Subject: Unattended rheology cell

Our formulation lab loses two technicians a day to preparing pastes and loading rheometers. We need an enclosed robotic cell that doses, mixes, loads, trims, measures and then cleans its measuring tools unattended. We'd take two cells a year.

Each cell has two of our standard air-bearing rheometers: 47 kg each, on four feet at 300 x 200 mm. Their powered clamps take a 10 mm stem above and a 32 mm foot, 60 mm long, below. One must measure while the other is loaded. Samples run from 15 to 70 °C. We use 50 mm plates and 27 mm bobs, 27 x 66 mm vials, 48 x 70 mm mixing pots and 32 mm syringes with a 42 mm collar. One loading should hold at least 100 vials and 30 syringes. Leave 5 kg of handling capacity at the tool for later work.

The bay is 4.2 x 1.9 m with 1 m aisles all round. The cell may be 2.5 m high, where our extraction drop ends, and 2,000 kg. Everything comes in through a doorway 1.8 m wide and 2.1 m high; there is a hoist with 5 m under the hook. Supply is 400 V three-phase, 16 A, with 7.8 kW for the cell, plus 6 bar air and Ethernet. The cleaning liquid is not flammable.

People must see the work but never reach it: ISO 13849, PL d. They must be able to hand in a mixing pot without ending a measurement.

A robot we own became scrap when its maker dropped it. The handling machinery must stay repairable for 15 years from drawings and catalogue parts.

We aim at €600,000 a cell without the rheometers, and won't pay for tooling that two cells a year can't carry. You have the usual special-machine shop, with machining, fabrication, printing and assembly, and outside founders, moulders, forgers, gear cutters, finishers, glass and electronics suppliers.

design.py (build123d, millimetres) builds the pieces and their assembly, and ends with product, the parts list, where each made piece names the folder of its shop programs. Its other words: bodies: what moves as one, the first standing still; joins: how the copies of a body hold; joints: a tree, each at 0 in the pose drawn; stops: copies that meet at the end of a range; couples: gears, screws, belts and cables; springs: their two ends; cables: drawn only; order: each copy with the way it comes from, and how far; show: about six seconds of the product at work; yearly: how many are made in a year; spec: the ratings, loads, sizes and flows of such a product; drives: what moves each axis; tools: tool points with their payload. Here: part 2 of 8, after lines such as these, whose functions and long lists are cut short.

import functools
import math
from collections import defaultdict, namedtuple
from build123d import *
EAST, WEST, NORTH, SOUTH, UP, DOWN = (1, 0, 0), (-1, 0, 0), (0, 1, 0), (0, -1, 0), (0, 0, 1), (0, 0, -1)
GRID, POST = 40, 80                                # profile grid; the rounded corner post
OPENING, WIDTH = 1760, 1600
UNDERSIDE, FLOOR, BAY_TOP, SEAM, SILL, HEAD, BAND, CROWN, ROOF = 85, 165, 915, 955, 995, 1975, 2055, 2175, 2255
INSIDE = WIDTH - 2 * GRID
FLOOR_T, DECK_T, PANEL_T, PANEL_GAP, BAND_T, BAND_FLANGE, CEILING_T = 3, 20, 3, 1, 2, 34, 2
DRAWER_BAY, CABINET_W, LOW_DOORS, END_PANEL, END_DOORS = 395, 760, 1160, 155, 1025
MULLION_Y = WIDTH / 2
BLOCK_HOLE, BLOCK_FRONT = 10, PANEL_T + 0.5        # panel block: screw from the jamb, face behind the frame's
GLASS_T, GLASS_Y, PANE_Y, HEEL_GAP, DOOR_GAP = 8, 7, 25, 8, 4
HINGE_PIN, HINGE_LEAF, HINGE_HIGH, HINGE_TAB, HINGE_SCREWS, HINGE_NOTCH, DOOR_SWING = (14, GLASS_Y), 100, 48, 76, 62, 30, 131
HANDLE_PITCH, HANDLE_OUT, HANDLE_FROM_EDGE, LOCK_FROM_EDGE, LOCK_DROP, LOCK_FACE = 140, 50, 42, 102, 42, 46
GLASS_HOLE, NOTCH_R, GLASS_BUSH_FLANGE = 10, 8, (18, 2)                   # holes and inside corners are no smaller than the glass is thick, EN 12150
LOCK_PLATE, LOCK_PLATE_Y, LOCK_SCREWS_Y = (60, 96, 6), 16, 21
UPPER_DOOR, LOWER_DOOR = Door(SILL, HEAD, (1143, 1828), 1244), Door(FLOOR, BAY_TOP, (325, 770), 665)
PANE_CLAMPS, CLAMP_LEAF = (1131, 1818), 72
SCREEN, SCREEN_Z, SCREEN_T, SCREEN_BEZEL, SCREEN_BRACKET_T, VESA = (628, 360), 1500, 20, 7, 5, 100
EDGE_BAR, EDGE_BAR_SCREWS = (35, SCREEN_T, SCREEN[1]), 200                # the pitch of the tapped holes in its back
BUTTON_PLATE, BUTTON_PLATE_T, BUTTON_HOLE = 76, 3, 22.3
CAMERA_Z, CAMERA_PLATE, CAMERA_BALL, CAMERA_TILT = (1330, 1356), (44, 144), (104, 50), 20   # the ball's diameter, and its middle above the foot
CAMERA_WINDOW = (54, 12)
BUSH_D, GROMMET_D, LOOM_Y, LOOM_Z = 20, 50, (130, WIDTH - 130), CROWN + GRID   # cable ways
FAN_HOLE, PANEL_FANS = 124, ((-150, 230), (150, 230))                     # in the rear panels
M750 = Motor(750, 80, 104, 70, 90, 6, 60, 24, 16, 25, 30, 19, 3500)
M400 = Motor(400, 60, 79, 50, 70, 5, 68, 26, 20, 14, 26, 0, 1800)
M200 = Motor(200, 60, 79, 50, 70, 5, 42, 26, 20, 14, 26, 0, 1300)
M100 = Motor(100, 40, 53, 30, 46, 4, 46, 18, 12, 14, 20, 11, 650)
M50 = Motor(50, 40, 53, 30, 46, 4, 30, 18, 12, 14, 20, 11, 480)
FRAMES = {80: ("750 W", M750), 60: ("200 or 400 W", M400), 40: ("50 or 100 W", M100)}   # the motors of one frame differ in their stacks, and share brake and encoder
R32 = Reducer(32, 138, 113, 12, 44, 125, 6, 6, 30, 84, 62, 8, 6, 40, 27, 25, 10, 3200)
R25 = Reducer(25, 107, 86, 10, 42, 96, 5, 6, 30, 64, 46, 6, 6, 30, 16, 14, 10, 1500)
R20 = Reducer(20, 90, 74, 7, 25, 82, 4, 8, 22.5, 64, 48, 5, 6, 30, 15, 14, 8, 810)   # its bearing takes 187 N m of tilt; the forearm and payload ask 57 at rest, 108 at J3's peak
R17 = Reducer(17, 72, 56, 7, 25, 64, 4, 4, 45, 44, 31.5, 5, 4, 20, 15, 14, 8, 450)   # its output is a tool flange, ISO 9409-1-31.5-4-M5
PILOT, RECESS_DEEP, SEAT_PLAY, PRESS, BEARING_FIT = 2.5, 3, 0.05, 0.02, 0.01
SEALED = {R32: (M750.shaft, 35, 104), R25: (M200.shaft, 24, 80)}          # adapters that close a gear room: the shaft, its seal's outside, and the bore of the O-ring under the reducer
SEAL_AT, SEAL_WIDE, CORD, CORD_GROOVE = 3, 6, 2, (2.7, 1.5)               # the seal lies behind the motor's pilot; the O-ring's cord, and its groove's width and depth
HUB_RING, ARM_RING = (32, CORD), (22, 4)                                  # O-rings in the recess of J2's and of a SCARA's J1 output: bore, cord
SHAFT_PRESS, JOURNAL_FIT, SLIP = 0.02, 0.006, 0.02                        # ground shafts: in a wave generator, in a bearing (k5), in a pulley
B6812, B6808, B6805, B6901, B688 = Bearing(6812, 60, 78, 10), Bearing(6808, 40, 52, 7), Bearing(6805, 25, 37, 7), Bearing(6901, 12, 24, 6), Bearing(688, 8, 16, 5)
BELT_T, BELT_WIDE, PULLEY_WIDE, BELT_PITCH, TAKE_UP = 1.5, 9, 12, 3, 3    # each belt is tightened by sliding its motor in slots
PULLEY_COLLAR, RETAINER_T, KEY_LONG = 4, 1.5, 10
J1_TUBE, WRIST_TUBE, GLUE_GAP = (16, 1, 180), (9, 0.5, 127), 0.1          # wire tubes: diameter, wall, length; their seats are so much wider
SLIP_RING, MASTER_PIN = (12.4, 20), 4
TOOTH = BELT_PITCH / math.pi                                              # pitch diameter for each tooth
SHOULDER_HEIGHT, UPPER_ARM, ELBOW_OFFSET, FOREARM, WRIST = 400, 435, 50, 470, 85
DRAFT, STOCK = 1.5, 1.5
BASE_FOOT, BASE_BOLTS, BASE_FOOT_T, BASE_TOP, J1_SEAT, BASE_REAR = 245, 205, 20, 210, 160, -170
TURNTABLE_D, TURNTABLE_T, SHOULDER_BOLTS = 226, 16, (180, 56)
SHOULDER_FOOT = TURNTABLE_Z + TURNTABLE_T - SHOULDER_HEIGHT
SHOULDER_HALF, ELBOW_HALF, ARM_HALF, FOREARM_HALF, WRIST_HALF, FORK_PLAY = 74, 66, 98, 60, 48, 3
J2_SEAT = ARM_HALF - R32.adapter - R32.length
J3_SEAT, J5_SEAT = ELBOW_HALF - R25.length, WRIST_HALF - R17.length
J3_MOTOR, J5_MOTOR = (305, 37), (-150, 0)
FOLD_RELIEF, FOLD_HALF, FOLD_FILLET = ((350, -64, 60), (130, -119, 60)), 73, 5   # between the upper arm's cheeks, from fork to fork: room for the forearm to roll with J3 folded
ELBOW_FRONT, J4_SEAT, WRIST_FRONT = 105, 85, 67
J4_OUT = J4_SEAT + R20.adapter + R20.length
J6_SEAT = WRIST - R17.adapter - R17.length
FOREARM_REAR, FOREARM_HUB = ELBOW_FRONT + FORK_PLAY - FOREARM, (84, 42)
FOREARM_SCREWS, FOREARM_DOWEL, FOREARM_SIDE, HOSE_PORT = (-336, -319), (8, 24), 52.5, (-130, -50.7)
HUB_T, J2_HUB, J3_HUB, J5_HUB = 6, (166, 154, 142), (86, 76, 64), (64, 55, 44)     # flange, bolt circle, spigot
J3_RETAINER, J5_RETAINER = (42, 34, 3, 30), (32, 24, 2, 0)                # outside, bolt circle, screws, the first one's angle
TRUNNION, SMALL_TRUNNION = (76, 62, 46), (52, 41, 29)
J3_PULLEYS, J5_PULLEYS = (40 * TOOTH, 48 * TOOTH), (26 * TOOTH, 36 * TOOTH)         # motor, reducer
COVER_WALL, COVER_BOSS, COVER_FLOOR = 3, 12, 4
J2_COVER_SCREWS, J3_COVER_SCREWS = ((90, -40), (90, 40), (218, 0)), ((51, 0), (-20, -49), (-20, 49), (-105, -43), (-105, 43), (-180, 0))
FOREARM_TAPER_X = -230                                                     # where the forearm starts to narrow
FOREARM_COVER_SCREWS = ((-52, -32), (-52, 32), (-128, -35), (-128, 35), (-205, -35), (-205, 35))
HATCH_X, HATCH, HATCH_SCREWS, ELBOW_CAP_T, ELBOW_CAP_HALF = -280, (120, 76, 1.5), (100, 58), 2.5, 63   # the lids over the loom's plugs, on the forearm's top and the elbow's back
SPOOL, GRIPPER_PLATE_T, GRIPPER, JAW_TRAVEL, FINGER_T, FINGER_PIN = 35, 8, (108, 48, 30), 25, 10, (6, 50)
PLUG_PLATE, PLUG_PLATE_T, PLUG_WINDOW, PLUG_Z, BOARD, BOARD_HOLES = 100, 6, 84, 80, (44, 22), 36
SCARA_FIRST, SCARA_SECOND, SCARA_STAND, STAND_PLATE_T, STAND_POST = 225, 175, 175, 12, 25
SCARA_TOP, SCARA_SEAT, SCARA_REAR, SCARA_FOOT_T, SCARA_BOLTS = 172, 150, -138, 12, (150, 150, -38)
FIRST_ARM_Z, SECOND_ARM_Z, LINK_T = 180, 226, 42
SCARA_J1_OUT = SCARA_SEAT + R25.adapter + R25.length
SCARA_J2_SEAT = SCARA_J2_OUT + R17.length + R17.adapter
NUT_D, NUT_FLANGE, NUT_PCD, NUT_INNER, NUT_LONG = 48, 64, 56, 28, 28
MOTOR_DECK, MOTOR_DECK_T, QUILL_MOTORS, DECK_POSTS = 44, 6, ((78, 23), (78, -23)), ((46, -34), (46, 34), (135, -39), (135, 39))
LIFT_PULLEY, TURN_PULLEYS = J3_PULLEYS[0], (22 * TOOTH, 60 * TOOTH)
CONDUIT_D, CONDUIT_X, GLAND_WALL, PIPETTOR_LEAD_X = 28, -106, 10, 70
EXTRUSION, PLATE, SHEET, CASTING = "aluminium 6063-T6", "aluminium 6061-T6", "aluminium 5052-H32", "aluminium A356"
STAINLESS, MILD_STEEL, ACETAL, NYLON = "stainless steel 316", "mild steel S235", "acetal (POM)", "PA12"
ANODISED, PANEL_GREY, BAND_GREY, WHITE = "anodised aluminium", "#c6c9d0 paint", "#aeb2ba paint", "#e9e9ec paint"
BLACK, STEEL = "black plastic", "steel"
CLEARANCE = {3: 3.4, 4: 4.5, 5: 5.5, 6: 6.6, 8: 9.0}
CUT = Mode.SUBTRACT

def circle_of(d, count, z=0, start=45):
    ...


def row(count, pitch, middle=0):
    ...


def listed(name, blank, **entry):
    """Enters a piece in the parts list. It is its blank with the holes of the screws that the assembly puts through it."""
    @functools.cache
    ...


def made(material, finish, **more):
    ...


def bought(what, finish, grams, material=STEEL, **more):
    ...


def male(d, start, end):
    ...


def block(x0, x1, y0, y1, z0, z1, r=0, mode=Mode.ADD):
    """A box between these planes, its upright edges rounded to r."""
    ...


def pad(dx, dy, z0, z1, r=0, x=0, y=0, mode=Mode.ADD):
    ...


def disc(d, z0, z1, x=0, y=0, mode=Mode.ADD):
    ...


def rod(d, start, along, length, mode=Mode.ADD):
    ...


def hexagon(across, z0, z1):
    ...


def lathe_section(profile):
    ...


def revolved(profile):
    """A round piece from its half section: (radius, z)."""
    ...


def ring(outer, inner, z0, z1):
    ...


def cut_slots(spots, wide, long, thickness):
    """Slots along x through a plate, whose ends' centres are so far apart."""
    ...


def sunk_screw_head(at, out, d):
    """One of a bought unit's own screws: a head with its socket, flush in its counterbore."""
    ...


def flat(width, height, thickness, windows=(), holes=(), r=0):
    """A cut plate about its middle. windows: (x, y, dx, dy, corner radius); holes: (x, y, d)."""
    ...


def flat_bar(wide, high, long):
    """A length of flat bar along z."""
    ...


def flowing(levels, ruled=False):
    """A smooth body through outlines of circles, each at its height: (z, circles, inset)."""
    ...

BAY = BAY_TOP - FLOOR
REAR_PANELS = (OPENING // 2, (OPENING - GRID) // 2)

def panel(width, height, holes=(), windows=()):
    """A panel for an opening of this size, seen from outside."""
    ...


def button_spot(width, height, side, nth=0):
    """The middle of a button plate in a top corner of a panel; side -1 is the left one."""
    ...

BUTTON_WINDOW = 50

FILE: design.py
VENTS = [(x, y, 280, 6, 2) for x in row(2, 320) for y in row(8, 16, -250)]  # air for the controllers and circulators; too narrow for a finger


def rear_panel(module):
    """Each has an emergency stop, under its glass door; the right module's have fans."""
    width, fans = REAR_PANELS[module], [(*at, FAN_HOLE, FAN_HOLE, 1) for at in PANEL_FANS] * module
    return panel(width, BAY, [(*button_spot(width, BAY, 1), BUTTON_WINDOW)], [*VENTS, *fans])


@made(SHEET, PANEL_GREY)
def make_rear_left_panel():
    return rear_panel(0)


@made(SHEET, PANEL_GREY)
def make_rear_right_panel():
    return rear_panel(1)


INLETS, GLAND_HOLE, INLET_EARTH = [(x, -250, 0) for x in row(3, 70)], 25.5, (-140, -250)  # ways for mains, air and network
ISOLATOR, ISOLATOR_AT, ISOLATOR_HOLE, ISOLATOR_GLANDS = (70, 110, 62), (-110, 240), 56, row(2, 34)


@made(SHEET, PANEL_GREY)
def make_right_panel():
    return panel((INSIDE - GRID) / 2, BAY)


@made(SHEET, PANEL_GREY)
def make_inlet_panel():
    return panel((INSIDE - GRID) / 2, BAY, [(*ISOLATOR_AT, ISOLATOR_HOLE), *((x, y, d) for (x, y, _), d in zip(INLETS, (GLAND_HOLE, BUSH_D, BUSH_D)))])


@bought("snap-in cord-grip cable gland M25 for 9 to 17 mm", "#8d8f99 plastic", 25, "PA6")
def make_mains_gland():
    r, catch, root = GLAND_HOLE / 2, -PANEL_T - 0.3, 7
    with BuildPart() as part:
        revolve(lathe_section([(r - 1.6, catch - 4), (r - 0.5, catch - 4), (r + 0.6, catch), (r - 0.1, catch), (r - 0.1, root), (r + 1, root), (r + 1, 0), (16, 0), (16, 10), (12.5, 10), (12.5, 32), (7.1, 32), (7.1, root), (r - 1.6, root)]), Axis.Z)
        for x in row(2, 22):
            pad(12, 30, catch - 4, 0, x=x, mode=CUT)
        hexagon(29, 15, 28)
        disc(14.2, 15, 28, mode=CUT)
    return part.part


@bought("panel block with M6 stud and M5 insert", "grey plastic", 18, "PA6-GF30", threads=[male(6, (0, GRID / 2, 0), (-10, GRID / 2, 0))])
def make_panel_block():
    with BuildPart() as part:
        block(0, 2 * BLOCK_HOLE, BLOCK_FRONT, GRID - 10, -10, 10)
        rod(6, (0, GRID / 2, 0), WEST, 10)
    return part.part


# ---------------------------------------------------------------- doors and panes: x from the jamb, y into the cell

def door_glass(opening, door):
    """Toughened glass, notched for its hinges and drilled before toughening."""
    with BuildPart() as part:
        block(HEEL_GAP, (opening - DOOR_GAP) / 2, -GLASS_T / 2, GLASS_T / 2, DOOR_GAP, door.top - door.bottom - DOOR_GAP)
        for z in door.hinges:
            with BuildSketch(Plane.XZ):
                with Locations((0, z - door.bottom)):
                    RectangleRounded(2 * HINGE_NOTCH, HINGE_TAB, NOTCH_R)
            extrude(amount=GLASS_T, both=True, mode=CUT)
    return part.part


FROSTED = "#b4c8bf frosted glass"


@bought("toughened glass door 870 x 972 x 8", "clear", 16900, "glass")
def make_door_glass():
    return door_glass(OPENING, UPPER_DOOR)


@bought("toughened glass door 890 x 972 x 8", "clear", 17300, "glass")
def make_wide_door_glass():
    return door_glass(OPENING + GRID, UPPER_DOOR)


@bought("frosted toughened glass door 570 x 742 x 8", FROSTED, 8450, "glass")
def make_frosted_door():
    return door_glass(LOW_DOORS, LOWER_DOOR)


@bought("frosted toughened glass door 502 x 742 x 8", FROSTED, 7450, "glass")
def make_frosted_end_door():
    return door_glass(END_DOORS, LOWER_DOOR)


NEAR_PANE, PANE = MULLION_Y - GRID / 2 - POST, (INSIDE - GRID) / 2


def pane(opening, holes=()):
    return flat(opening - 2 * HEEL_GAP, HEAD - SILL - 2 * DOOR_GAP, GLASS_T, holes=holes)


SCREEN_LEAD = (0, SCREEN_Z - (SILL + HEAD) / 2 + 120, 24)


@bought("toughened glass pane 684 x 972 x 8", "clear", 13300, "glass")
def make_screen_pane():
    return pane(NEAR_PANE, [SCREEN_LEAD])


@bought("toughened glass pane 724 x 972 x 8", "clear", 14100, "glass")
def make_pane():
    return pane(PANE)


HINGE = "glass clamp hinge for 8 mm glass, opening 130 degrees"
KNUCKLE, LEAF_PLAY = 12, 0.1


@bought(HINGE, ANODISED, 70, "aluminium")
def make_hinge_foot():
    px, py = HINGE_PIN
    with BuildPart() as part:
        block(0, 4, py - 1, GRID - 10, -HINGE_TAB / 2, HINGE_TAB / 2)
        for z0, z1 in ((-HINGE_HIGH / 2, -KNUCKLE), (KNUCKLE, HINGE_HIGH / 2)):
            block(0, px, py - 1, py + 6, z0, z1)
            disc(12, z0, z1, px, py)
        disc(6, -KNUCKLE, KNUCKLE, px, py)
    return part.part


@bought(HINGE, ANODISED, 170, "aluminium")
def make_hinge_clamp():
    px, py = HINGE_PIN
    with BuildPart() as part:
        block(px + 12, HINGE_LEAF, py - 6, py + 14, -HINGE_HIGH / 2, HINGE_HIGH / 2, 2)
        block(px, px + 15, py - 6, py + 6, LEAF_PLAY - KNUCKLE, KNUCKLE - LEAF_PLAY)
        disc(12, LEAF_PLAY - KNUCKLE, KNUCKLE - LEAF_PLAY, px, py)
        disc(6 + LEAF_PLAY, -KNUCKLE, KNUCKLE, px, py, CUT)
        block(HINGE_NOTCH, HINGE_LEAF, GLASS_Y, GLASS_Y + GLASS_T, -HINGE_HIGH, HINGE_HIGH, mode=CUT)
        for x in (HINGE_LEAF - 50, HINGE_LEAF - 20):
            sunk_screw_head((x, py + 14, 0), NORTH, 11)
    return part.part


@bought("glass clamp for 8 mm glass", ANODISED, 210, "aluminium")
def make_pane_clamp():
    with BuildPart() as part:
        block(0, 4, 12, GRID - 4, -HINGE_TAB / 2, HINGE_TAB / 2)
        block(0, CLAMP_LEAF, 6, GRID - 2, -HINGE_HIGH / 2, HINGE_HIGH / 2, 2)
        block(HEEL_GAP, CLAMP_LEAF, PANE_Y, PANE_Y + GLASS_T, -HINGE_HIGH, HINGE_HIGH, mode=CUT)
        for x in (CLAMP_LEAF - 50, CLAMP_LEAF - 20):
            sunk_screw_head((x, GRID - 2, 0), NORTH, 11)
    return part.part


@bought("bow handle, 140 mm centres, M6", ANODISED, 150, "aluminium")
def make_handle():
    end, bar = HANDLE_PITCH / 2 + 11, 14
    with BuildPart() as part:
        with BuildSketch(Plane.XZ):
            Polygon((-end, 0), (22 - end, 0), (22 - end, 18), (42 - end, HANDLE_OUT - bar), (end - 42, HANDLE_OUT - bar), (end - 22, 18), (end - 22, 0), (end, 0),
                    (end, 20), (end - 34, HANDLE_OUT), (34 - end, HANDLE_OUT), (-end, 20), align=None)
        extrude(amount=10, both=True)
    return part.part


def glass_bush(screw):
    """It keeps a screw off the glass."""
    (flange, t), bore, r = GLASS_BUSH_FLANGE, CLEARANCE[screw] / 2, GLASS_HOLE / 2 - 0.1
    return revolved([(bore, 0.5 - GLASS_T), (r, 0.5 - GLASS_T), (r, 0), (flange / 2, 0), (flange / 2, t), (bore, t)])


@bought("flanged nylon bush M6 for a 10 mm hole in glass", "white plastic", 1, "PA6")
def make_handle_bush():
    return glass_bush(6)


@bought("flanged nylon bush M4 for a 10 mm hole in glass", "white plastic", 1, "PA6")
def make_glass_bush():
    return glass_bush(4)


@bought("magnetic guard lock, 24 V 0.5 A, 500 N, two channels, with latching magnet and metal case", "#d2bf1e paint", 420, "aluminium")
def make_guard_lock():
    with BuildPart() as part:
        block(-18, 18, LOCK_FACE + 20, LOCK_FACE + 66, -LOCK_DROP, -LOCK_PLATE[2], 4)
        block(-18, 18, LOCK_FACE + 16, LOCK_FACE + 66, -LOCK_DROP - 20, 20 - LOCK_DROP, 4)
        rod(40, (0, LOCK_FACE, -LOCK_DROP), NORTH, 18)
        rod(14, (0, LOCK_FACE + 64, -LOCK_DROP), NORTH, 22)
        block(-20, 20, LOCK_FACE + 24, LOCK_FACE + 36, -LOCK_DROP - 22, -LOCK_DROP, 1)  # its lamp
    return part.part


@made("stainless steel 304", "stainless steel")
def make_lock_plate():
    """The lock's 500 N bend it with 21 N m: 58 N/mm2."""
    return flat(*LOCK_PLATE, r=4)


@bought("guard lock actuator", BLACK, 160)
def make_lock_actuator():
    return revolved([(0, 0), (26, 0), (26, 8), (20, 12), (20, LOCK_FACE - GLASS_Y - GLASS_T), (0, LOCK_FACE - GLASS_Y - GLASS_T)])


@made(PLATE, ANODISED)
def make_actuator_plate():
    with BuildPart() as part:
        with BuildSketch() as sketch:
            Polygon((-34, 28), (-34, -2), (0, -42), (34, -2), (34, 28), align=None)
            fillet(sketch.vertices(), 14)
        extrude(amount=6)
    return part.part


# ---------------------------------------------------------------- controls

@made(SHEET, "#f0cd12 paint")
def make_stop_plate():
    return flat(BUTTON_PLATE, BUTTON_PLATE, BUTTON_PLATE_T, holes=[(0, 0, BUTTON_HOLE)], r=2)


@made(SHEET, WHITE)
def make_reset_plate():
    return flat(BUTTON_PLATE, BUTTON_PLATE, BUTTON_PLATE_T, holes=[(0, 0, BUTTON_HOLE)], r=2)


@bought("emergency stop head 22 mm, latching", "#d8261c plastic", 45, "PA6")
def make_stop_mushroom():
    return revolved([(0, -10), (11, -10), (11, BUTTON_PLATE_T), (15, BUTTON_PLATE_T), (15, 12), (11, 14), (11, 24), (20, 26), (20, 34), (16, 39), (8, 42), (0, 42.5)])


@bought("push button head 22 mm, flush", "#7fb9e6 plastic", 25, "PC")
def make_reset_button():
    return revolved([(0, -10), (11, -10), (11, BUTTON_PLATE_T), (15, BUTTON_PLATE_T), (15, 10), (12, 10), (12, 13), (0, 14)])


@bought("contact block 22 mm with clamp collar, two NC contacts and one NO, 24 V", BLACK, 40, "PA6")
def make_contact_block():
    with BuildPart() as part:
        pad(30, 36, -44, 0, 3)
        disc(22, -10, 0, mode=CUT)
    return part.part


@bought("27 inch touchscreen, 24 V 40 W, VESA 100 with brass inserts", "#23252e plastic", 5800, "ABS")
def make_touchscreen():
    with BuildPart() as part:
        pad(*SCREEN, 0, SCREEN_T, 2)
        pad(*(side - 2 * SCREEN_BEZEL for side in SCREEN), SCREEN_T - 1, SCREEN_T, mode=CUT)
    return part.part


@made(PLATE, ANODISED)
def make_edge_bar():
    """One stands on each side of the screen. Four more make the raised frame round the drawer's hatch, which keeps spills out of the drawer."""
    return flat_bar(*EDGE_BAR)


@made(SHEET, ANODISED)
def make_screen_bracket():
    return flat(NEAR_PANE - 2 * HEEL_GAP, SCREEN[1], SCREEN_BRACKET_T, holes=[(0, 120, SCREEN_LEAD[2])], r=2)


@bought("turret network camera, 48 V 5 W", "white plastic", 470, "aluminium", inside=BLACK)
def make_camera():
    """A ball in a collar that follows its curve, with its dished window tilted about the ball's middle."""
    (d, z), (window, deep) = CAMERA_BALL, CAMERA_WINDOW
    face, r = Pos(0, 0, z) * Rot(0, CAMERA_TILT, 0) * Pos(0, 0, 0.42 * d), (window ** 2 / 4 + deep ** 2) / (2 * deep)
    with BuildPart() as part:
        with BuildSketch(Plane.XZ):
            with BuildLine():
                Polyline((0, z + d / 2), (0, 0), (d / 2 - 6, 0))
                ThreePointArc((d / 2 - 6, 0), (d / 2 + 1, z / 2), (d / 2 + 2, z))
                Line((d / 2 + 2, z), (d / 2, z))
                RadiusArc((d / 2, z), (0, z + d / 2), -d / 2)
            make_face()
        revolve(axis=Axis.Z)
        add(face * Solid.make_cylinder(d / 2, d / 2), mode=CUT)
        add(face * Pos(0, 0, r - deep) * Solid.make_sphere(r), mode=CUT)
    return part.part


@made(SHEET, ANODISED)
def make_camera_plate():
    return flat(*CAMERA_PLATE, PANEL_T, r=10)


# ---------------------------------------------------------------- servo motors, reducers, bearings and belts: bought

def octagon(across, z0, z1):
    add(Solid.extrude(Face(Wire.make_polygon(circle_of(across / math.cos(math.pi / 8), 8, z0, 22.5))), (0, 0, z1 - z0)))


def key_of(shaft):
    """A square key's side, and the depth of its seat in the shaft, DIN 6885."""
    return (2, 1.2) if shaft <= 8 else (4, 2.5)


def key_on(shaft, z0, z1, mode=Mode.ADD):
    side, seat = key_of(shaft)
    block(shaft / 2 - 1, shaft / 2 - seat + side, -side / 2, side / 2, z0, z1, mode=mode)


def motor_stator(m):
    """Flange face on z = 0, shaft along +z."""
    with BuildPart() as part:
        pad(m.frame, m.frame, -m.frame / 10, 0)
        disc(m.flange, -m.frame / 10, 0, mode=Mode.INTERSECT)
        octagon(m.frame - 2, -m.stack, 0)
        disc(m.pilot - SEAT_PLAY, 0, PILOT)
        disc(m.shaft + SEAT_PLAY, -m.stack, PILOT, mode=CUT)
        disc(0.55 * m.frame + 1, 5 - m.stack, -6, mode=CUT)
    return part.part


def motor_rotor(m):
    """Shaft with its magnets, brake disc and code disc."""
    tail = m.stack + m.brake + m.encoder
    with BuildPart() as part:
        disc(m.shaft, -tail + (0 if m.hollow else 4), m.shaft_out)
        disc(0.55 * m.frame, 5.05 - m.stack, -6.05)
        disc(0.7 * m.frame, -m.stack - 6, -m.stack - 3)
        disc(0.6 * m.frame, 6 - tail, 7 - tail)
        key_on(m.shaft, m.shaft_out - 9, m.shaft_out - 1)
        if m.hollow:
            disc(m.hollow, -tail, m.shaft_out, mode=CUT)
    return part.part


def motor_tail(m):
    """The brake, and behind it the encoder's case; z = 0 is the stator's back."""
    end = -m.brake - m.encoder
    with BuildPart() as part:
        octagon(m.frame - 2, -m.brake, 0)
        disc(0.85 * m.frame, end, -m.brake)
        disc(m.shaft + 2, -m.brake, 0, mode=CUT)
        disc(0.7 * m.frame + 2, -6.3, -2.7, mode=CUT)
        disc(0.85 * m.frame - 4, end + 2, -m.brake, mode=CUT)
        if m.hollow:
            disc(m.shaft + 1, end, -m.brake, mode=CUT)
    return part.part


def race(r, play):
    """The vee of the crossed roller bearing, between the output and the case."""
    z = 0.72 * r.length
    return [(r.out / 2 + play, z - 3 - play), (r.out / 2 + 3 + 2 * play, z), (r.out / 2 + play, z + 3 + play)]


def circular_spline(r):
    """The case, with the ring gear and the bearing's outer race. Back face on z = 0, output along +z."""
    return revolved([(r.out / 2 + 0.04, 0), (r.outer / 2 - SEAT_PLAY / 2, 0), (r.outer / 2 - SEAT_PLAY / 2, r.flange), (r.body / 2, r.flange), (r.body / 2, r.length - 3.5),
                     (r.out / 2 + 0.04, r.length - 3.5), *race(r, 0.04)[::-1]])


def flexspline(r):
    """The thin cup on the bearing's inner race, which is the output flange."""
    cup = 0.52 * r.length
    return revolved([(r.out / 2 - 1, 1), (r.out / 2, 1), *race(r, 0), (r.out / 2, r.length), (r.recess / 2, r.length), (r.recess / 2, r.length - RECESS_DEEP), (r.bore / 2, r.length - RECESS_DEEP), (r.bore / 2, cup), (r.out / 2 - 1, cup)])


def wave_generator(r):
    top = 0.52 * r.length - 0.05
    with BuildPart() as part:
        revolve(lathe_section([(r.shaft / 2, 1), (r.out / 2 - 1.04, 1), (r.out / 2 - 1.04, 0.35 * r.length), (r.shaft / 2 + 5, 0.35 * r.length), (r.shaft / 2 + 5, top), (r.shaft / 2, top)]), Axis.Z)
        key_on(r.shaft, 1, top, CUT)
    return part.part


def lip_seal(r):
    return ring(r.body - 2, r.out + 0.08, r.length - 3.5, r.length - 2.1)


def radial_seal(shaft, outer, wide):
    """Its lip is at the top, toward the liquid."""
    r = shaft / 2
    return revolved([(r + 1, 0), (outer / 2 + 0.2, 0), (outer / 2 + 0.2, wide), (r + 0.6, wide), (r - 0.3, wide - 1), (r + 0.6, wide - 2)])


def o_ring(bore, cord):
    with BuildPart() as part:
        Torus((bore + cord) / 2, cord / 2)
    return part.part


@bought("rubber-covered end cap 19 x 6", "black rubber", 3, "rubber NBR")
def make_end_cap():
    """It shuts the hollow shaft of J2's motor."""
    r = M750.hollow / 2 + 0.2
    return revolved([(r - 2, 0), (r - 0.6, 0), (r, 1), (r, SEAL_WIDE), (0, SEAL_WIDE), (0, SEAL_WIDE - 2), (r - 2, SEAL_WIDE - 2)])

@bought("hexagon socket screw plug M8 with bonded seal", "zinc steel", 7, threads=[male(8, (0, 0, 0), (0, 0, -8))])
def make_oil_plug():
    with BuildPart() as part:
        revolve(lathe_section([(0, -8), (4, -8), (4, 0), (7, 0), (7, 3.5), (6.5, 4), (0, 4)]), Axis.Z)
        with BuildSketch(Plane.XY.offset(4)):
            RegularPolygon(2, 6, major_radius=False)
        extrude(amount=-3.5, mode=CUT)
    return part.part


def bearing_ring(b, inner):
    third = 0.32 * (b.outer - b.bore)
    return ring(b.bore + third, b.bore, 0, b.width) if inner else ring(b.outer, b.bore + third + 0.05, 0, b.width)


def pulley(d, bore, collar=0):
    """A flanged timing pulley, drawn to its pitch circle, with a keyway. Its collar bears on a bearing's inner ring."""
    rim, lip = d / 2 + 2, (PULLEY_WIDE - BELT_WIDE - 0.5) / 2
    foot = [(bore / 2, -collar), (0.65 * bore, -collar), (0.65 * bore, 0)] if collar else [(bore / 2, 0)]
    with BuildPart() as part:
        revolve(lathe_section([*foot, (rim, 0), (rim, lip), (d / 2, lip), (d / 2, PULLEY_WIDE - lip), (rim, PULLEY_WIDE - lip), (rim, PULLEY_WIDE), (bore / 2, PULLEY_WIDE)]), Axis.Z)
        key_on(bore, -collar, PULLEY_WIDE, CUT)
    return part.part


@bought("timing pulley 3M, 22 teeth, solid, on a hub with blind bore 14, keyway and set screw", "aluminium", 35, "aluminium")
def make_turn_motor_pulley():
    """Its hub reaches up past the lift belt to the motor's shaft."""
    floor, top = 19.5, 32
    wheel = pulley(TURN_PULLEYS[0], 8)
    with BuildPart() as part:
        add(wheel)
        disc(TURN_PULLEYS[0] - 2, 0, PULLEY_WIDE)
        disc(TURN_PULLEYS[0] + 4, PULLEY_WIDE, top)
        disc(M100.shaft, floor, top, mode=CUT)
        key_on(M100.shaft, floor, top, CUT)
    return part.part


def outline(circles, z=0, inset=0):
    """The face inside a band laid counter-clockwise round circles (x, y, r); a negative r is a hollow."""
    circles = [(Vector(x, y, z), r - inset) for x, y, r in circles]
    if len(circles) == 1:
        return Face(Wire([Edge.make_circle(circles[0][1], Plane(origin=circles[0][0], x_dir=(0.8, 0.6, 0), z_dir=UP))]))
    pairs = list(zip(circles, circles[1:] + circles[:1]))
    outward = [(b - a).normalized().rotate(Axis.Z, -math.degrees(math.acos((ra - rb) / (b - a).length))) for (a, ra), (b, rb) in pairs]
    edges = []
    for ((a, ra), (b, rb)), before, after in zip(pairs, outward[-1:] + outward, outward):
        edges.append(Edge.make_tangent_arc(a + before * ra, before.rotate(Axis.Z, 90), a + after * ra))
        edges.append(Edge.make_line(a + after * ra, b + after * rb))
    return Face(Wire(edges))


def belt(first, second, centres):
    with BuildPart() as part:
        wheels = [(0, 0, first / 2), (centres, 0, second / 2)]
        extrude(outline(wheels, (PULLEY_WIDE - BELT_WIDE) / 2, -BELT_T), amount=BELT_WIDE, dir=UP)
        extrude(outline(wheels), amount=PULLEY_WIDE, dir=UP, mode=CUT)
    return part.part


def unit(what, *parts):
    """The parts of one bought unit: (name, shape, finish, grams, material)."""
    for name, shape, finish, grams, material in parts:
        listed(name, shape, bought=what, finish=finish, grams=round(grams, 1), material=material)


def part_of(function, *sizes):
    return functools.partial(function, *sizes)


for m in (M750, M400, M200, M100, M50):
    size, (family, largest) = f"{m.watts} W", FRAMES[m.frame]
    brake, encoder = 0.2 * largest.grams, 0.03 * largest.grams
    unit(f"AC servo motor {family}, 200 V, with 24 V brake and absolute encoder",
         (f"Stator {size}", part_of(motor_stator, m), "black paint", 0.74 * (m.grams - brake - encoder), STEEL), (f"Rotor {size}", part_of(motor_rotor, m), STEEL, 0.26 * (m.grams - brake - encoder), STEEL),
         (f"Brake and encoder {family}", part_of(motor_tail, largest), "zinc steel", brake + encoder, STEEL))
# J2's and the SCARAs' J1 motors reach 6000 rpm, which is too fast for grease. J2 holds 204 N m at full reach. The reducers of one size share wave generator and seal.
OILED = {(R32, 120): ", high-torque type in oil: 281 N m average, 459 N m peak, 7000 rpm", (R25, 50): ", high-torque type in oil: 72 N m average, 127 N m peak, 7500 rpm"}
for r, ratios in ((R32, (80, 120)), (R25, (80, 50)), (R20, (80,)), (R17, (50,))):
    what = f"strain wave reducer size {r.size}, with sealed crossed roller bearing, " + " or ".join(f"{ratio}:1" + OILED.get((r, ratio), " in grease") for ratio in ratios)
    for ratio in ratios:
        unit(what, (f"Circular spline {r.size}x{ratio}", part_of(circular_spline, r), STEEL, 0.43 * r.grams, STEEL), (f"Flexspline {r.size}x{ratio}", part_of(flexspline, r), STEEL, 0.35 * r.grams, STEEL))
    unit(what, (f"Wave generator {r.size}", part_of(wave_generator, r), "blackened steel", 0.21 * r.grams, STEEL))
    if r in SEALED:
        unit(what, (f"Lip seal {r.size}", part_of(lip_seal, r), "black rubber", 0.01 * r.grams, "rubber NBR"))
for shaft, outer, _ in SEALED.values():
    unit(f"rotary shaft seal {shaft} x {outer} x {SEAL_WIDE}", (f"Input seal {shaft}", part_of(radial_seal, shaft, outer, SEAL_WIDE), "black rubber", outer / 6, "rubber FKM"))
for bore, cord in (*((sizes[2], CORD) for sizes in SEALED.values()), HUB_RING, ARM_RING):
    listed(f"O ring {bore}x{cord}", part_of(o_ring, bore, cord), bought=f"ORING {bore}x{cord}")
for b in (B6812, B6808, B6805, B6901, B688):
    weight = 0.002 * (b.outer ** 2 - b.bore ** 2) * b.width
    unit(f"sealed ball bearing {b.number}, {b.bore} x {b.outer} x {b.width}",
         (f"Inner ring {b.number}", part_of(bearing_ring, b, True), STEEL, weight, STEEL), (f"Outer ring {b.number}", part_of(bearing_ring, b, False), STEEL, weight, STEEL))

J3_CENTRES = math.dist(J3_MOTOR, (UPPER_ARM, 0))
QUILL_CENTRES = math.dist(QUILL_MOTORS[0], (SCARA_SECOND, 0))
for name, d, bore, boss in (("Motor pulley", J3_PULLEYS[0], M400.shaft, 0), ("J3 input pulley", J3_PULLEYS[1], B6901.bore, PULLEY_COLLAR), ("J5 motor pulley", J5_PULLEYS[0], M100.shaft, 0), ("J5 input pulley", J5_PULLEYS[1], B688.bore, PULLEY_COLLAR),
                           ("Ball nut pulley", LIFT_PULLEY, NUT_INNER, 0), ("Spline nut pulley", TURN_PULLEYS[1], NUT_INNER, 0)):
    unit(f"timing pulley 3M, {round(d / TOOTH)} teeth, bore {bore}, with keyway and set screw", (name, part_of(pulley, d, bore, boss), "aluminium", 0.025 * (d * d - bore * bore) + 5, "aluminium"))
for name, wheels, centres in (("J3 belt", J3_PULLEYS, J3_CENTRES), ("J5 belt", J5_PULLEYS, -J5_MOTOR[0]), ("Lift belt", (LIFT_PULLEY, LIFT_PULLEY), QUILL_CENTRES), ("Turn belt", TURN_PULLEYS, QUILL_CENTRES)):
    unit(f"timing belt 3M x 9, {BELT_PITCH * round((2 * centres + math.pi * sum(wheels) / 2 + (wheels[0] - wheels[1]) ** 2 / (4 * centres)) / BELT_PITCH)} long", (name, part_of(belt, *wheels, centres), "black rubber", 10, "rubber CR"))


# ---------------------------------------------------------------- castings: parted on z = 0 and drawn along z

# body: pillows that make the outside; hollows: rooms that open upward or downward; cores: closed rooms, fork gaps and their prints.
# faces: (outward way, where); seats: (middle of the floor, outward way, diameter, depth), all machined.
Casting = namedtuple("Casting", "body hollows cores faces seats")


def pillow(circles, z0, z1, edge=0, foot=False):
    """A drafted body on an outline, full size at the parting (with foot: at z0), with rounded far edges."""
    start = z0 if foot else min(max(0, z0), z1)
    halves = []
    for end in (z0, z1):
        if end != start:
            face = outline(circles, start)
            half = Solid.extrude_taper(face if face.normal_at().Z * (end - start) > 0 else -face, (0, 0, end - start), DRAFT)
            rim = half.faces().sort_by(Axis.Z)[-1 if end > start else 0].edges()
            halves.append(half.fillet(edge, rim) if edge else half)
    return halves[0].fuse(*halves[1:]) if halves[1:] else halves[0]


def as_cast(casting):
    body, hollows, cores = ([pillow(*sizes) for sizes in group] for group in casting[:3])
    with BuildPart() as part:
        for shape in body:
            add(shape)
        for shape in hollows + cores:
            add(shape, mode=CUT)
    return part.part


def machined(casting):
    raw = as_cast(casting)
    with BuildPart() as part:
        add(raw)
        for way, where in casting.faces:
            split(bisect_by=Plane(origin=Vector(*(abs(c) * where for c in way)), z_dir=way), keep=Keep.BOTTOM)
        for floor, way, d, depth in casting.seats:
            rod(d, floor, way, depth, CUT)
    return part.part


def square(half_x, half_y, r, x=0, y=0):
    return [(x + i * (half_x - r), y + j * (half_y - r), r) for i, j in ((-1, -1), (1, -1), (1, 1), (-1, 1))]


def core_print(x, y, d, z0, z1):
    return [(x, y, d / 2)], z0, z1


ARM_BASE = Casting(
    body=[([(0, 0, 108)], -3, BASE_TOP, 5, True), (square(90, 70, 18, -86), -3, 150, 8, True), (square(BASE_FOOT / 2, BASE_FOOT / 2, 20), -3, BASE_FOOT_T + 2, 4, True)],
    hollows=[([(0, 0, 98)], -4, 144, 8, True), (square(70, 60, 10, -90), -4, 138, 6, True), ([(0, 0, 93)], BASE_TOP + 1, 166, 6, True), ([(0, 0, 49)], 140, 170)],
    cores=[],
    faces=[(DOWN, 0), (WEST, BASE_REAR)],
    seats=[((0, 0, J1_SEAT), UP, R32.outer, 8), ((0, 0, 140), UP, M750.flange + 2, 22), ((-150, 0, PLUG_Z), WEST, PLUG_WINDOW, 22)])

SHOULDER = Casting(
    body=[([(-48, -163, 12), (48, -163, 12), (0, 0, 80)], -SHOULDER_HALF, SHOULDER_HALF, 7), (square(103, 12, 5, 0, -163.5), -52, 52, 3)],
    hollows=[],
    cores=[([(-36, -144, 14), (36, -144, 14), (0, 0, 70)], -64, 28, 6), ([(-33, -141, 14), (33, -141, 14), (38, -94, 14), (-38, -94, 14)], 0, 64, 6),
           core_print(0, 0, 98, 20, 50), core_print(0, 0, 131, J2_SEAT + 3, 100), core_print(0, 0, 42, -100, -56)],
    faces=[(SOUTH, SHOULDER_FOOT)],
    seats=[((0, 0, J2_SEAT), UP, R32.outer, 32), ((0, 0, 26), UP, M750.flange + 2, 20), ((0, 0, B6808.width - SHOULDER_HALF), DOWN, B6808.outer - BEARING_FIT, 8), ((0, 0, -62), DOWN, B6808.outer - 4, 13),
           ((0, SHOULDER_FOOT + 4, 0), SOUTH, 40, 5), ((0, SHOULDER_FOOT + 16, 0), SOUTH, 26, 17)])

UPPER_ARM_CASTING = Casting(
    body=[([(0, 0, 94), (250, -500, -450), (UPPER_ARM, 0, 65), (*J3_MOTOR, 56), (180, 210, -150)], -ARM_HALF - STOCK, ARM_HALF + STOCK, 7)],
    hollows=[],
    cores=[([(0, 0, 137)], -SHOULDER_HALF - FORK_PLAY, SHOULDER_HALF + FORK_PLAY), core_print(0, 0, 135, 70, 125), core_print(0, 0, 39, -125, -70),
           ([(UPPER_ARM, 0, 86)], -ELBOW_HALF - FORK_PLAY, ELBOW_HALF + FORK_PLAY), (FOLD_RELIEF, -FOLD_HALF, FOLD_HALF, FOLD_FILLET), ([(398, 59, 47)], -ELBOW_HALF - FORK_PLAY, ELBOW_HALF + FORK_PLAY),
           core_print(UPPER_ARM, 0, 57, 62, 125), core_print(UPPER_ARM, 0, 39, -125, -62),
           ([(158, -28, 14), (*J3_MOTOR, 41), (180, 210, -163), (160, 30, 14)], -87, 87, 6),
           core_print(*J3_MOTOR, 73, 76, 125), core_print(*J3_MOTOR, 44, -125, -76), core_print(182, 0, 46, -125, -76), ([(186, 136, 80)], -68, 68, 3)],
    faces=[(UP, ARM_HALF), (DOWN, -ARM_HALF)],
    seats=[((0, 0, 75), UP, J2_HUB[2], 24), ((UPPER_ARM, 0, 67), UP, J3_HUB[2], 32), ((*J3_MOTOR, 76), UP, M400.flange + TAKE_UP, 23),
           ((0, 0, -75), DOWN, TRUNNION[2], 24), ((UPPER_ARM, 0, -67), DOWN, TRUNNION[2], 32)])

ELBOW = Casting(
    body=[([(0, 0, 64), (97, 8, 12), (97, 92, 12), (-8, 38, 66)], -ELBOW_HALF, ELBOW_HALF, 10)],
    hollows=[],
    cores=[([(0, 0, 55), (60, 22, 10), (60, 84, 10), (-8, 38, 57)], -56, 8, 6), ([(62, 48, 9), (62, 84, 9), (24, 79, 14)], 0, 56, 5),
           core_print(0, 0, 50, 2, 32), core_print(0, 0, 100, J3_SEAT + 3, 92), core_print(0, 0, 42, -92, -48)],
    faces=[(EAST, ELBOW_FRONT)],
    seats=[((0, 0, J3_SEAT), UP, R25.outer, 43), ((0, 0, B6808.width - ELBOW_HALF), DOWN, B6808.outer - BEARING_FIT, 8), ((0, 0, -54), DOWN, B6808.outer - 4, 13),
           ((J4_SEAT, ELBOW_OFFSET, 0), EAST, R20.outer, 21), ((66, ELBOW_OFFSET, 0), EAST, M100.flange + 2, 20), ((2, ELBOW_OFFSET, 0), EAST, 42, 65),
           ((-48, 38, -20), WEST, 36, 27)])

FOREARM_CASTING = Casting(
    body=[([(FOREARM_REAR + 8, -42, 12), (FOREARM_TAPER_X, -42, 12), (0, 0, 45), (FOREARM_TAPER_X, 42, 12), (FOREARM_REAR + 8, 42, 12)], -FOREARM_HALF - STOCK, FOREARM_HALF + STOCK, 9)],
    hollows=[],
    cores=[([(0, 0, 84)], -WRIST_HALF - FORK_PLAY, WRIST_HALF + FORK_PLAY), core_print(0, 0, 37, 44, 86), core_print(0, 0, 23, -86, -44),
           ([(-290, -35, 12), (-105, -29, 12), (-105, 29, 12), (-290, 35, 12)], -53, 53, 6), ([(-400, 0, 34), (-280, 0, 34)], -34, 34, 26),
           core_print(*J5_MOTOR, 48, 46, 86), core_print(-200, 0, 44, -86, -46)],
    faces=[(UP, FOREARM_HALF), (DOWN, -FOREARM_HALF), (WEST, FOREARM_REAR), (NORTH, FOREARM_SIDE)],
    seats=[((0, 0, 49), UP, J5_HUB[2], 12), ((*J5_MOTOR, 50), UP, M100.flange + TAKE_UP, 11), ((0, 0, -49), DOWN, SMALL_TRUNNION[2], 12),
           ((J4_OUT - FOREARM + FOREARM_HUB[1], 0, 0), WEST, FOREARM_HUB[0], 53), ((HATCH_X + 10, 40, 0), NORTH, 44, 13)])

WRIST_CASTING = Casting(
    body=[([(0, 0, 43), (58, -31, 12), (58, 31, 12)], -WRIST_HALF, WRIST_HALF, 6)],
    hollows=[],
    cores=[core_print(0, 0, 27, -72, 30), core_print(0, 0, 64, J5_SEAT + 3, 72), ([(0, 0, 13), (46, 0, 13)], -14, 14, 4)],
    faces=[(EAST, WRIST_FRONT)],
    seats=[((0, 0, J5_SEAT), UP, R17.outer, 26), ((0, 0, B6805.width - WRIST_HALF), DOWN, B6805.outer - BEARING_FIT, 8), ((0, 0, -10), DOWN, B6805.outer - 5, 39),
           ((J6_SEAT, 0, 0), EAST, R17.outer, 16), ((41, 0, 0), EAST, M50.flange + 2, 12), ((-20, 0, 0), EAST, 42, 62)])

SCARA_BASE = Casting(
    body=[([(0, 0, 67), (-122, 44, 22), (-122, -44, 22)], -3, SCARA_TOP, 15, True), (square(92, 88, 14, SCARA_BOLTS[2]), -3, SCARA_FOOT_T + 2, 3, True)],
    hollows=[([(0, 0, 59), (-114, 44, 14), (-114, -44, 14)], -4, 134, 6, True), (square(32, 50, 12, -96), 126, 162, 6), ([(0, 0, 37)], 128, 160), ([(0, 0, 50)], SCARA_TOP + 1, SCARA_SEAT + 3, 3, True)],
    cores=[],
    faces=[(DOWN, 0), (WEST, SCARA_REAR)],
    seats=[((0, 0, SCARA_SEAT), UP, R25.outer, 23), ((0, 0, 130), UP, M200.flange + 2, 21), ((CONDUIT_X, 0, 160), UP, CONDUIT_D + 4, 13), ((-120, 0, PLUG_Z), WEST, PLUG_WINDOW, 19)])

FIRST_ARM = Casting(
    body=[([(0, 0, 56), (SCARA_FIRST, 0, 50)], -STOCK, LINK_T + STOCK, 6, True)],
    hollows=[([(0, 0, 44)], -2.5, 16, 4, True), ([(98, 0, 43), (SCARA_FIRST, 0, 41)], -2.5, 30, 6, True)],
    cores=[],
    faces=[(DOWN, 0), (UP, LINK_T)],
    seats=[((0, 0, 20.5), DOWN, R25.body + 8, 21), ((0, 0, SCARA_J1_OUT - FIRST_ARM_Z), DOWN, R25.out + SEAT_PLAY, 4), ((SCARA_FIRST, 0, 32), DOWN, 46, 3), ((SCARA_FIRST, 0, LINK_T - 2), UP, R17.out + SEAT_PLAY, 3)])

SECOND_ARM = Casting(
    body=[([(0, 0, 57), (SCARA_SECOND, 0, 48)], -STOCK, LINK_T + STOCK, 2, True)],
    hollows=[([(0, 0, 33)], -2.5, 24, 4, True), ([(82, 0, 36), (112, 0, 30)], -2.5, 30, 6, True), ([(0, 0, 24)], 18, 46), ([(SCARA_SECOND, 0, 21)], -2.5, 46, 0, True)],
    cores=[],
    faces=[(DOWN, 0), (UP, LINK_T)],
    seats=[((0, 0, SCARA_J2_SEAT - SECOND_ARM_Z), DOWN, R17.outer, 28), ((0, 0, 26), UP, M100.flange + 2, 17), ((SCARA_SECOND, 0, -1), UP, NUT_D, 44)])


@made(CASTING, WHITE)
def make_arm_base():
    return machined(ARM_BASE)


@made(CASTING, WHITE)
def make_shoulder():
    return machined(SHOULDER)


@made(CASTING, WHITE)
def make_upper_arm():
    return machined(UPPER_ARM_CASTING)


@made(CASTING, WHITE)
def make_elbow():
    return machined(ELBOW)


@made(CASTING, WHITE)
def make_forearm():
    return machined(FOREARM_CASTING)


@made(CASTING, WHITE)
def make_wrist():
    return machined(WRIST_CASTING)


@made(CASTING, WHITE)
def make_scara_base():
    return machined(SCARA_BASE)


@made(CASTING, WHITE)
def make_scara_first_arm():
    return machined(FIRST_ARM)


@made(CASTING, WHITE)
def make_scara_second_arm():
    return machined(SECOND_ARM)


# ---------------------------------------------------------------- turned pieces of the joints: half sections (radius, z)

LEAD_IN = 0.5


def adapter(r, m):
    """Between a motor's pilot and a reducer's seat. A sealed one has a seat for the shaft's seal, which goes in from the motor's side against a shoulder."""
    outer, bore = r.outer / 2 - SEAT_PLAY / 2, m.pilot / 2
    inside = [(bore, r.adapter)]
    if r in SEALED:
        seat, neck, shoulder = SEALED[r][1] / 2, m.shaft / 2 + 3, SEAL_AT + SEAL_WIDE
        inside = [(neck, r.adapter), (neck, shoulder), (seat, shoulder), (seat, SEAL_AT + LEAD_IN), (seat + LEAD_IN, SEAL_AT), (bore, SEAL_AT)]
    return [(bore + LEAD_IN, 0), (outer - LEAD_IN, 0), (outer, LEAD_IN), (outer, r.adapter), *inside, (bore, LEAD_IN)]


def cord_groove(r):
    """The O-ring's groove in a sealed adapter's top, between the motor's screws and the reducer's: its middle radius, its width, its floor and its top."""
    return (SEALED[r][2] + CORD) / 2, CORD_GROOVE[0], r.adapter - CORD_GROOVE[1], r.adapter


def face_grooved(profile, middle, wide, floor, top):
    groove = ring(2 * middle + wide, 2 * middle - wide, floor, top)
    with BuildPart() as part:
        revolve(lathe_section(profile), Axis.Z)
        add(groove, mode=CUT)
    return part.part


def pilot_of(r, bore):
    """The spigot that centres a piece on a reducer's output, below z = 0."""
    pilot = r.recess / 2 - SEAT_PLAY / 2
    return [(bore / 2, -PILOT), (pilot - LEAD_IN, -PILOT), (pilot, LEAD_IN - PILOT), (pilot, 0)]


def hub(r, sizes, reach, b):
    """From a reducer's output through the fork's cheek; it carries the input shaft's two bearings."""
    flange, spigot, top = sizes[0] / 2, sizes[2] / 2 - SEAT_PLAY / 2, reach + HUB_T
    bore, seat = max(r.shaft + 1, b.outer - 4), (b.outer - BEARING_FIT) / 2
    return [*pilot_of(r, bore), (spigot - LEAD_IN, 0), (spigot, LEAD_IN), (spigot, reach), (flange, reach), (flange, top - LEAD_IN), (flange - LEAD_IN, top),
            (seat, top), (seat, top - 2 * b.width), (bore / 2, top - 2 * b.width)]


def trunnion(sizes, reach, b):
    """A hollow stub axle for the cables, from the cheek's outer face at z = 0 into the bearing. A narrow one takes a bush."""
    flange, spigot, bore, tip = sizes[0] / 2, sizes[2] / 2 - SEAT_PLAY / 2, b.bore / 2 - 4, reach + b.width
    mouth = [(bore, 0), (BUSH_D / 2, 0), (BUSH_D / 2, -HUB_T)] if bore < BUSH_D / 2 else [(bore, 1 - HUB_T), (bore + 1, -HUB_T)]
    return [(flange - LEAD_IN, -HUB_T), (flange, LEAD_IN - HUB_T), (flange, 0), (spigot, 0), (spigot, reach - 2), (b.bore / 2 + 1.5, reach - 2), (b.bore / 2 + 1.5, reach),
            (b.bore / 2, reach), (b.bore / 2, tip - LEAD_IN), (b.bore / 2 - LEAD_IN, tip), (bore, tip), *mouth]


def input_shaft(r, reach, b):
    """Pressed into the wave generator at z = 0 and into its bearings; its pulley slides on over a key."""
    big, small, free, step = (r.shaft + SHAFT_PRESS) / 2, (b.bore + JOURNAL_FIT) / 2, (b.bore - SLIP) / 2, r.length + reach + HUB_T - 2 * b.width
    seat, top = step + 2 * b.width, step + 2 * b.width + PULLEY_COLLAR + PULLEY_WIDE
    neck = [(big, step - 1), (b.bore / 2 + 1.2, step - 1), (b.bore / 2 + 1.2, step)] if big > b.bore / 2 + 1.2 else [(big, step)]
    return [(0, 1), (big - LEAD_IN, 1), (big, 1 + LEAD_IN), *neck, (small, step), (small, seat), (free, seat), (free, top - LEAD_IN), (free - LEAD_IN, top), (0, top)]


def key_seat(shaft, b):
    """The round-ended seat in an input shaft's +x side: its floor, the middle of its length, and its width."""
    side, deep = key_of(b.bore)
    return (b.bore - SLIP) / 2 - deep, shaft[-1][1] - PULLEY_WIDE / 2, side


def key_outline(side, x=0, z=0):
    """A round-ended key seen from +x, lying along z."""
    with BuildSketch(Plane.YZ.offset(x)) as sketch:
        with Locations((0, z)):
            SlotOverall(KEY_LONG, side, rotation=90)
    return sketch.sketch


def keyed_shaft(shaft, b):
    floor, middle, side = key_seat(shaft, b)
    seat = key_outline(side, floor, middle)
    with BuildPart() as part:
        revolve(lathe_section(shaft), Axis.Z)
        extrude(seat, amount=side, mode=CUT)
    return part.part


def parallel_key(side):
    shape = key_outline(side)
    with BuildPart() as part:
        extrude(shape, amount=side)
    return part.part


for side in (2, 4):
    unit(f"parallel key DIN 6885 A {side} x {side} x {KEY_LONG}", (f"Key {side}x{side}", part_of(parallel_key, side), STEEL, 0.0075 * side ** 2 * KEY_LONG, STEEL))

J1_TUBE_SEAT, WRIST_TUBE_SEAT = J1_TUBE[0] + GLUE_GAP, WRIST_TUBE[0] + GLUE_GAP
LARGE_ADAPTER, MIDDLE_ADAPTER, ROLL_ADAPTER, SMALL_ADAPTER = adapter(R32, M750), adapter(R25, M200), adapter(R20, M100), adapter(R17, M100)
TURNTABLE = [*pilot_of(R32, J1_TUBE_SEAT), (TURNTABLE_D / 2 - 1, 0), (TURNTABLE_D / 2, 1), (TURNTABLE_D / 2, TURNTABLE_T - 2), (TURNTABLE_D / 2 - 2, TURNTABLE_T), (19.97, TURNTABLE_T), (19.97, TURNTABLE_T + 3), (19.47, TURNTABLE_T + 3.5), (J1_TUBE_SEAT / 2, TURNTABLE_T + 3.5)]
HUB_GLAND, HUB_GLAND_Z = HUB_RING[0] + 2 * CORD, CORD_GROOVE[1] - RECESS_DEEP  # the shoulder hub is the lid of J2's gear room; its O-ring lies in its pilot's end
SHOULDER_HUB = [*pilot_of(R32, HUB_GLAND), (J2_HUB[0] / 2 - LEAD_IN, 0), (J2_HUB[0] / 2, LEAD_IN), (J2_HUB[0] / 2, 9), (J2_HUB[0] / 2 - 1, 10), (0, 10), (0, HUB_GLAND_Z), (HUB_GLAND / 2, HUB_GLAND_Z)]
ELBOW_HUB, WRIST_HUB = hub(R25, J3_HUB, ARM_HALF - ELBOW_HALF, B6901), hub(R17, J5_HUB, FOREARM_HALF - WRIST_HALF, B688)
SHOULDER_TRUNNION, ELBOW_TRUNNION = trunnion(TRUNNION, ARM_HALF - SHOULDER_HALF, B6808), trunnion(TRUNNION, ARM_HALF - ELBOW_HALF, B6808)
WRIST_TRUNNION = trunnion(SMALL_TRUNNION, FOREARM_HALF - WRIST_HALF, B6805)
J3_SHAFT, J5_SHAFT = input_shaft(R25, ARM_HALF - ELBOW_HALF, B6901), input_shaft(R17, FOREARM_HALF - WRIST_HALF, B688)
ROLL_HUB = [*pilot_of(R20, WRIST_TUBE_SEAT), ((FOREARM_HUB[0] - SEAT_PLAY) / 2, 0), ((FOREARM_HUB[0] - SEAT_PLAY) / 2, FOREARM_HUB[1] - 1), (FOREARM_HUB[0] / 2 - 1, FOREARM_HUB[1]), (29, FOREARM_HUB[1]), (29, 10), (WRIST_TUBE_SEAT / 2, 10)]
TOOL_SPOOL = [*pilot_of(R17, WRIST_TUBE_SEAT), (39, 0), (39, 6), (35, 6), (35, SPOOL - LEAD_IN), (35 - LEAD_IN, SPOOL), (WRIST_TUBE_SEAT / 2, SPOOL)]


def post(d, length):
    return [(0, 0), (d / 2 - LEAD_IN, 0), (d / 2, LEAD_IN), (d / 2, length - LEAD_IN), (d / 2 - LEAD_IN, length), (0, length)]


SCARA_POST, DECK_POST = post(STAND_POST, SCARA_STAND - STAND_PLATE_T), post(8, MOTOR_DECK)


@made(PLATE, ANODISED)
def make_large_motor_adapter():
    return face_grooved(LARGE_ADAPTER, *cord_groove(R32))


@made(PLATE, ANODISED)
def make_middle_motor_adapter():
    return face_grooved(MIDDLE_ADAPTER, *cord_groove(R25))


@made(PLATE, ANODISED)
def make_roll_motor_adapter():
    return revolved(ROLL_ADAPTER)


@made(PLATE, ANODISED)
def make_small_motor_adapter():
    return revolved(SMALL_ADAPTER)


@made(PLATE, WHITE)
def make_turntable():
    return revolved(TURNTABLE)


@made(PLATE, ANODISED)
def make_shoulder_hub():
    return revolved(SHOULDER_HUB)


@made(PLATE, ANODISED)
def make_elbow_hub():
    return revolved(ELBOW_HUB)


@made(PLATE, ANODISED)
def make_wrist_hub():
    return revolved(WRIST_HUB)


@made(PLATE, ANODISED)
def make_shoulder_trunnion():
    return revolved(SHOULDER_TRUNNION)


@made(PLATE, ANODISED)
def make_elbow_trunnion():
    return revolved(ELBOW_TRUNNION)


@made(PLATE, ANODISED)
def make_wrist_trunnion():
    return revolved(WRIST_TRUNNION)


@made("steel C45", STEEL)
def make_j3_input_shaft():
    return keyed_shaft(J3_SHAFT, B6901)


@made("steel C45", STEEL)
def make_j5_input_shaft():
    return keyed_shaft(J5_SHAFT, B688)


def retainer(sizes, b):
    """It clamps the outer rings of an input shaft's bearings in their hub."""
    with BuildPart() as part:
        with BuildSketch():
            RegularPolygon(sizes[0] / 2, 6, major_radius=False)
            Circle(b.outer / 2 - 1.5, mode=CUT)
        extrude(amount=RETAINER_T)
    return part.part


@made("stainless steel 304", "stainless steel")
def make_j3_retainer():
    return retainer(J3_RETAINER, B6901)


@made("stainless steel 304", "stainless steel")
def make_j5_retainer():
    return retainer(J5_RETAINER, B688)


def wire_tube(d, wall, long):
    """It turns with the joint's output, and keeps the loom off the motor's hollow shaft."""
    return ring(d, d - 2 * wall, 0, long)


@made("stainless steel 304", "stainless steel")
def make_j1_wire_tube():
    return wire_tube(*J1_TUBE)


@made("stainless steel 304", "stainless steel")
def make_wrist_wire_tube():
    return wire_tube(*WRIST_TUBE)


CAPSULE = "capsule slip ring 12.4 x 20, six ways of 2 A"


@bought(CAPSULE, BLACK, 6, "PBT")
def make_slip_ring_case():
    d, long = SLIP_RING
    return revolved([(0, 0), (d / 2, 0), (d / 2, long), (2.55, long), (2.55, long - 3), (3.55, long - 3), (3.55, 3), (0, 3)])


@bought(CAPSULE, "brass", 3, "brass")
def make_slip_ring_rotor():
    long, spigot = SLIP_RING[1], (WRIST_TUBE[0] - GLUE_GAP) / 2 - WRIST_TUBE[1]
    return revolved([(0, 3.05), (3.5, 3.05), (3.5, long - 3.05), (2.5, long - 3.05), (2.5, long + 1), (spigot, long + 1), (spigot, long + 11), (0, long + 11)])


def make_forearm_dowel():
    return revolved(post(*FOREARM_DOWEL))


listed("Forearm dowel", make_forearm_dowel, bought="ISO2338 8x24")


@made(PLATE, ANODISED)
def make_forearm_hub():
    return revolved(ROLL_HUB)


@made(PLATE, ANODISED)
def make_tool_spool():
    return revolved(TOOL_SPOOL)


@made(PLATE, ANODISED)
def make_stand_post():
    return revolved(SCARA_POST)


@made(PLATE, ANODISED)
def make_motor_deck_post():
    return revolved(DECK_POST)


def plate_on(circles, thickness, holes=()):
    """A cut plate on an outline of circles."""
    with BuildPart() as part:
        extrude(outline(circles), amount=thickness, dir=UP)
        for x, y, d in holes:
            disc(d, 0, thickness, x, y, CUT)
    return part.part


def slotted(plate, thickness, *rows):
    """A plate with slots for a belt's take-up. rows: (their middles, their width)."""
    with BuildPart() as part:
        add(plate)
        for spots, wide in rows:
            cut_slots(spots, wide, TAKE_UP, thickness)
    return part.part


J3_PLATE_SCREWS, J5_PLATE_SCREWS = ((44, -29), (44, 29), (66, -20), (66, 20)), ((-36, -14), (-36, 14), (36, -14), (36, 14))


@made(PLATE, ANODISED)
def make_j3_motor_plate():
    return slotted(plate_on([(-24, -26, 9), (68, -28, 10), (68, 28, 10), (-24, 26, 9)], HUB_T, [(0, 0, M400.pilot + 0.4)]), HUB_T, (J3_PLATE_SCREWS, CLEARANCE[5]))


@made(PLATE, ANODISED)
def make_j5_motor_plate():
    return slotted(flat(92, 54, HUB_T, holes=[(0, 0, M100.pilot + 0.4)], r=10), HUB_T, (J5_PLATE_SCREWS, CLEARANCE[5]))

@made(PLATE, ANODISED)
def make_motor_deck():
    deck = plate_on([(46, -39, 7), (135, -39, 6), (SCARA_SECOND, 0, 32.5), (135, 39, 6), (46, 39, 7)], MOTOR_DECK_T, [(SCARA_SECOND, 0, NUT_INNER + 4)])
    screws = [(x + dx, y + dy) for x, y in QUILL_MOTORS for dx, dy, _ in circle_of(M100.pcd, 4)]
    return slotted(deck, MOTOR_DECK_T, (QUILL_MOTORS, M100.pilot + 0.4), (screws, CLEARANCE[4]))


@made(PLATE, ANODISED)
def make_stand_plate():
    return plate_on(square(108, 90, 12, SCARA_BOLTS[2]), STAND_PLATE_T)


# ---------------------------------------------------------------- covers

def bossed(shell, room, screws, height):
    """A cover that is open at z = 0, with a counterbored boss for each screw."""
    with BuildPart() as part:
        add(room)
        for x, y in screws:
            disc(COVER_BOSS, -2, height, x, y, CUT)
        hollow = part.part
        add(shell, mode=Mode.REPLACE)
        add(hollow, mode=CUT)
    return part.part


def cover(circles, height, edge, screws):
    inside = [(x, y, r - COVER_WALL) for x, y, r in circles]
    return bossed(pillow(circles, 0, height, edge), pillow(inside, -1, height - COVER_WALL, edge - COVER_WALL, True), screws, height)


J2_COVER, J3_COVER, BELT_COVER = 22, 30, 27                                # heights
ELBOW_CROWN = ((0, 61, 52), (10, 60, 50), (19, 57, 46), (26, 53, 40), (J3_COVER, 47, 33))   # z, radius at J3 and at the motor
FOREARM_CROWN = ((-5, -326, 54.5, 45.5), (1, -318, 53.5, 44.5), (9, -290, 49, 41.5), (18, -256, 42, 37), (24, -226, 33, 29), (BELT_COVER, -204, 22, 19))  # z, rear end, half width, radius at J5


@made(NYLON, WHITE)
def make_shoulder_cover():
    return cover([(0, 0, 89), (196, 0, 42)], J2_COVER, 9, J2_COVER_SCREWS)


@made(NYLON, WHITE)
def make_elbow_cover():
    """A teardrop that rises from the cheek in a soft dome."""
    def skin(rows, ruled):
        return flowing([(z, [(0, 0, top), (-J3_CENTRES, 0, tail)], 0) for z, top, tail in rows], ruled)
    room = [(z - 1 - (COVER_WALL - 1) * k / 4, top - COVER_WALL, tail - COVER_WALL) for k, (z, top, tail) in enumerate(ELBOW_CROWN)]
    return bossed(skin(ELBOW_CROWN, False), skin(room, True), J3_COVER_SCREWS, J3_COVER)


@made(NYLON, WHITE)
def make_forearm_belt_cover():
    """It is the forearm's side as far as the hub's screws, and swells over the belt. The far side has a second one, over the cables"""
    def levels(rows):
        sides = [[(x, half - 14) for x in (rear + 14, max(FOREARM_TAPER_X, rear + 30))] for _, rear, half, _ in rows]
        return [(z, [*((x, -y, 14) for x, y in side), (0, 0, nose), *((x, y, 14) for x, y in side[::-1])], 0) for (z, _, _, nose), side in zip(rows, sides)]
    room = [(z - COVER_WALL * k / 5, rear + 12 + 30 * (k < 2), half - 4 + k / 2, nose - 4 + k / 2) for k, (z, rear, half, nose) in enumerate(FOREARM_CROWN)]
    circles, z0, z1, edge = FOREARM_CASTING.body[0]
    seat = pillow([(x, y, r + 0.3) for x, y, r in circles], 0, z1 + 0.3, edge).split(Plane.XY.offset(FOREARM_HALF), Keep.BOTTOM)
    shell = bossed(flowing(levels(FOREARM_CROWN)), flowing(levels(room), True), FOREARM_COVER_SCREWS, BELT_COVER)
    with BuildPart() as part:
        add(shell)
        add(Pos(0, 0, -FOREARM_HALF) * seat, mode=CUT)
        split(bisect_by=Plane.YZ.offset(FOREARM_SCREWS[1] + 9), keep=Keep.TOP)
    return part.part


@made(SHEET, WHITE)
def make_forearm_lid():
    return flat(*HATCH, r=8)
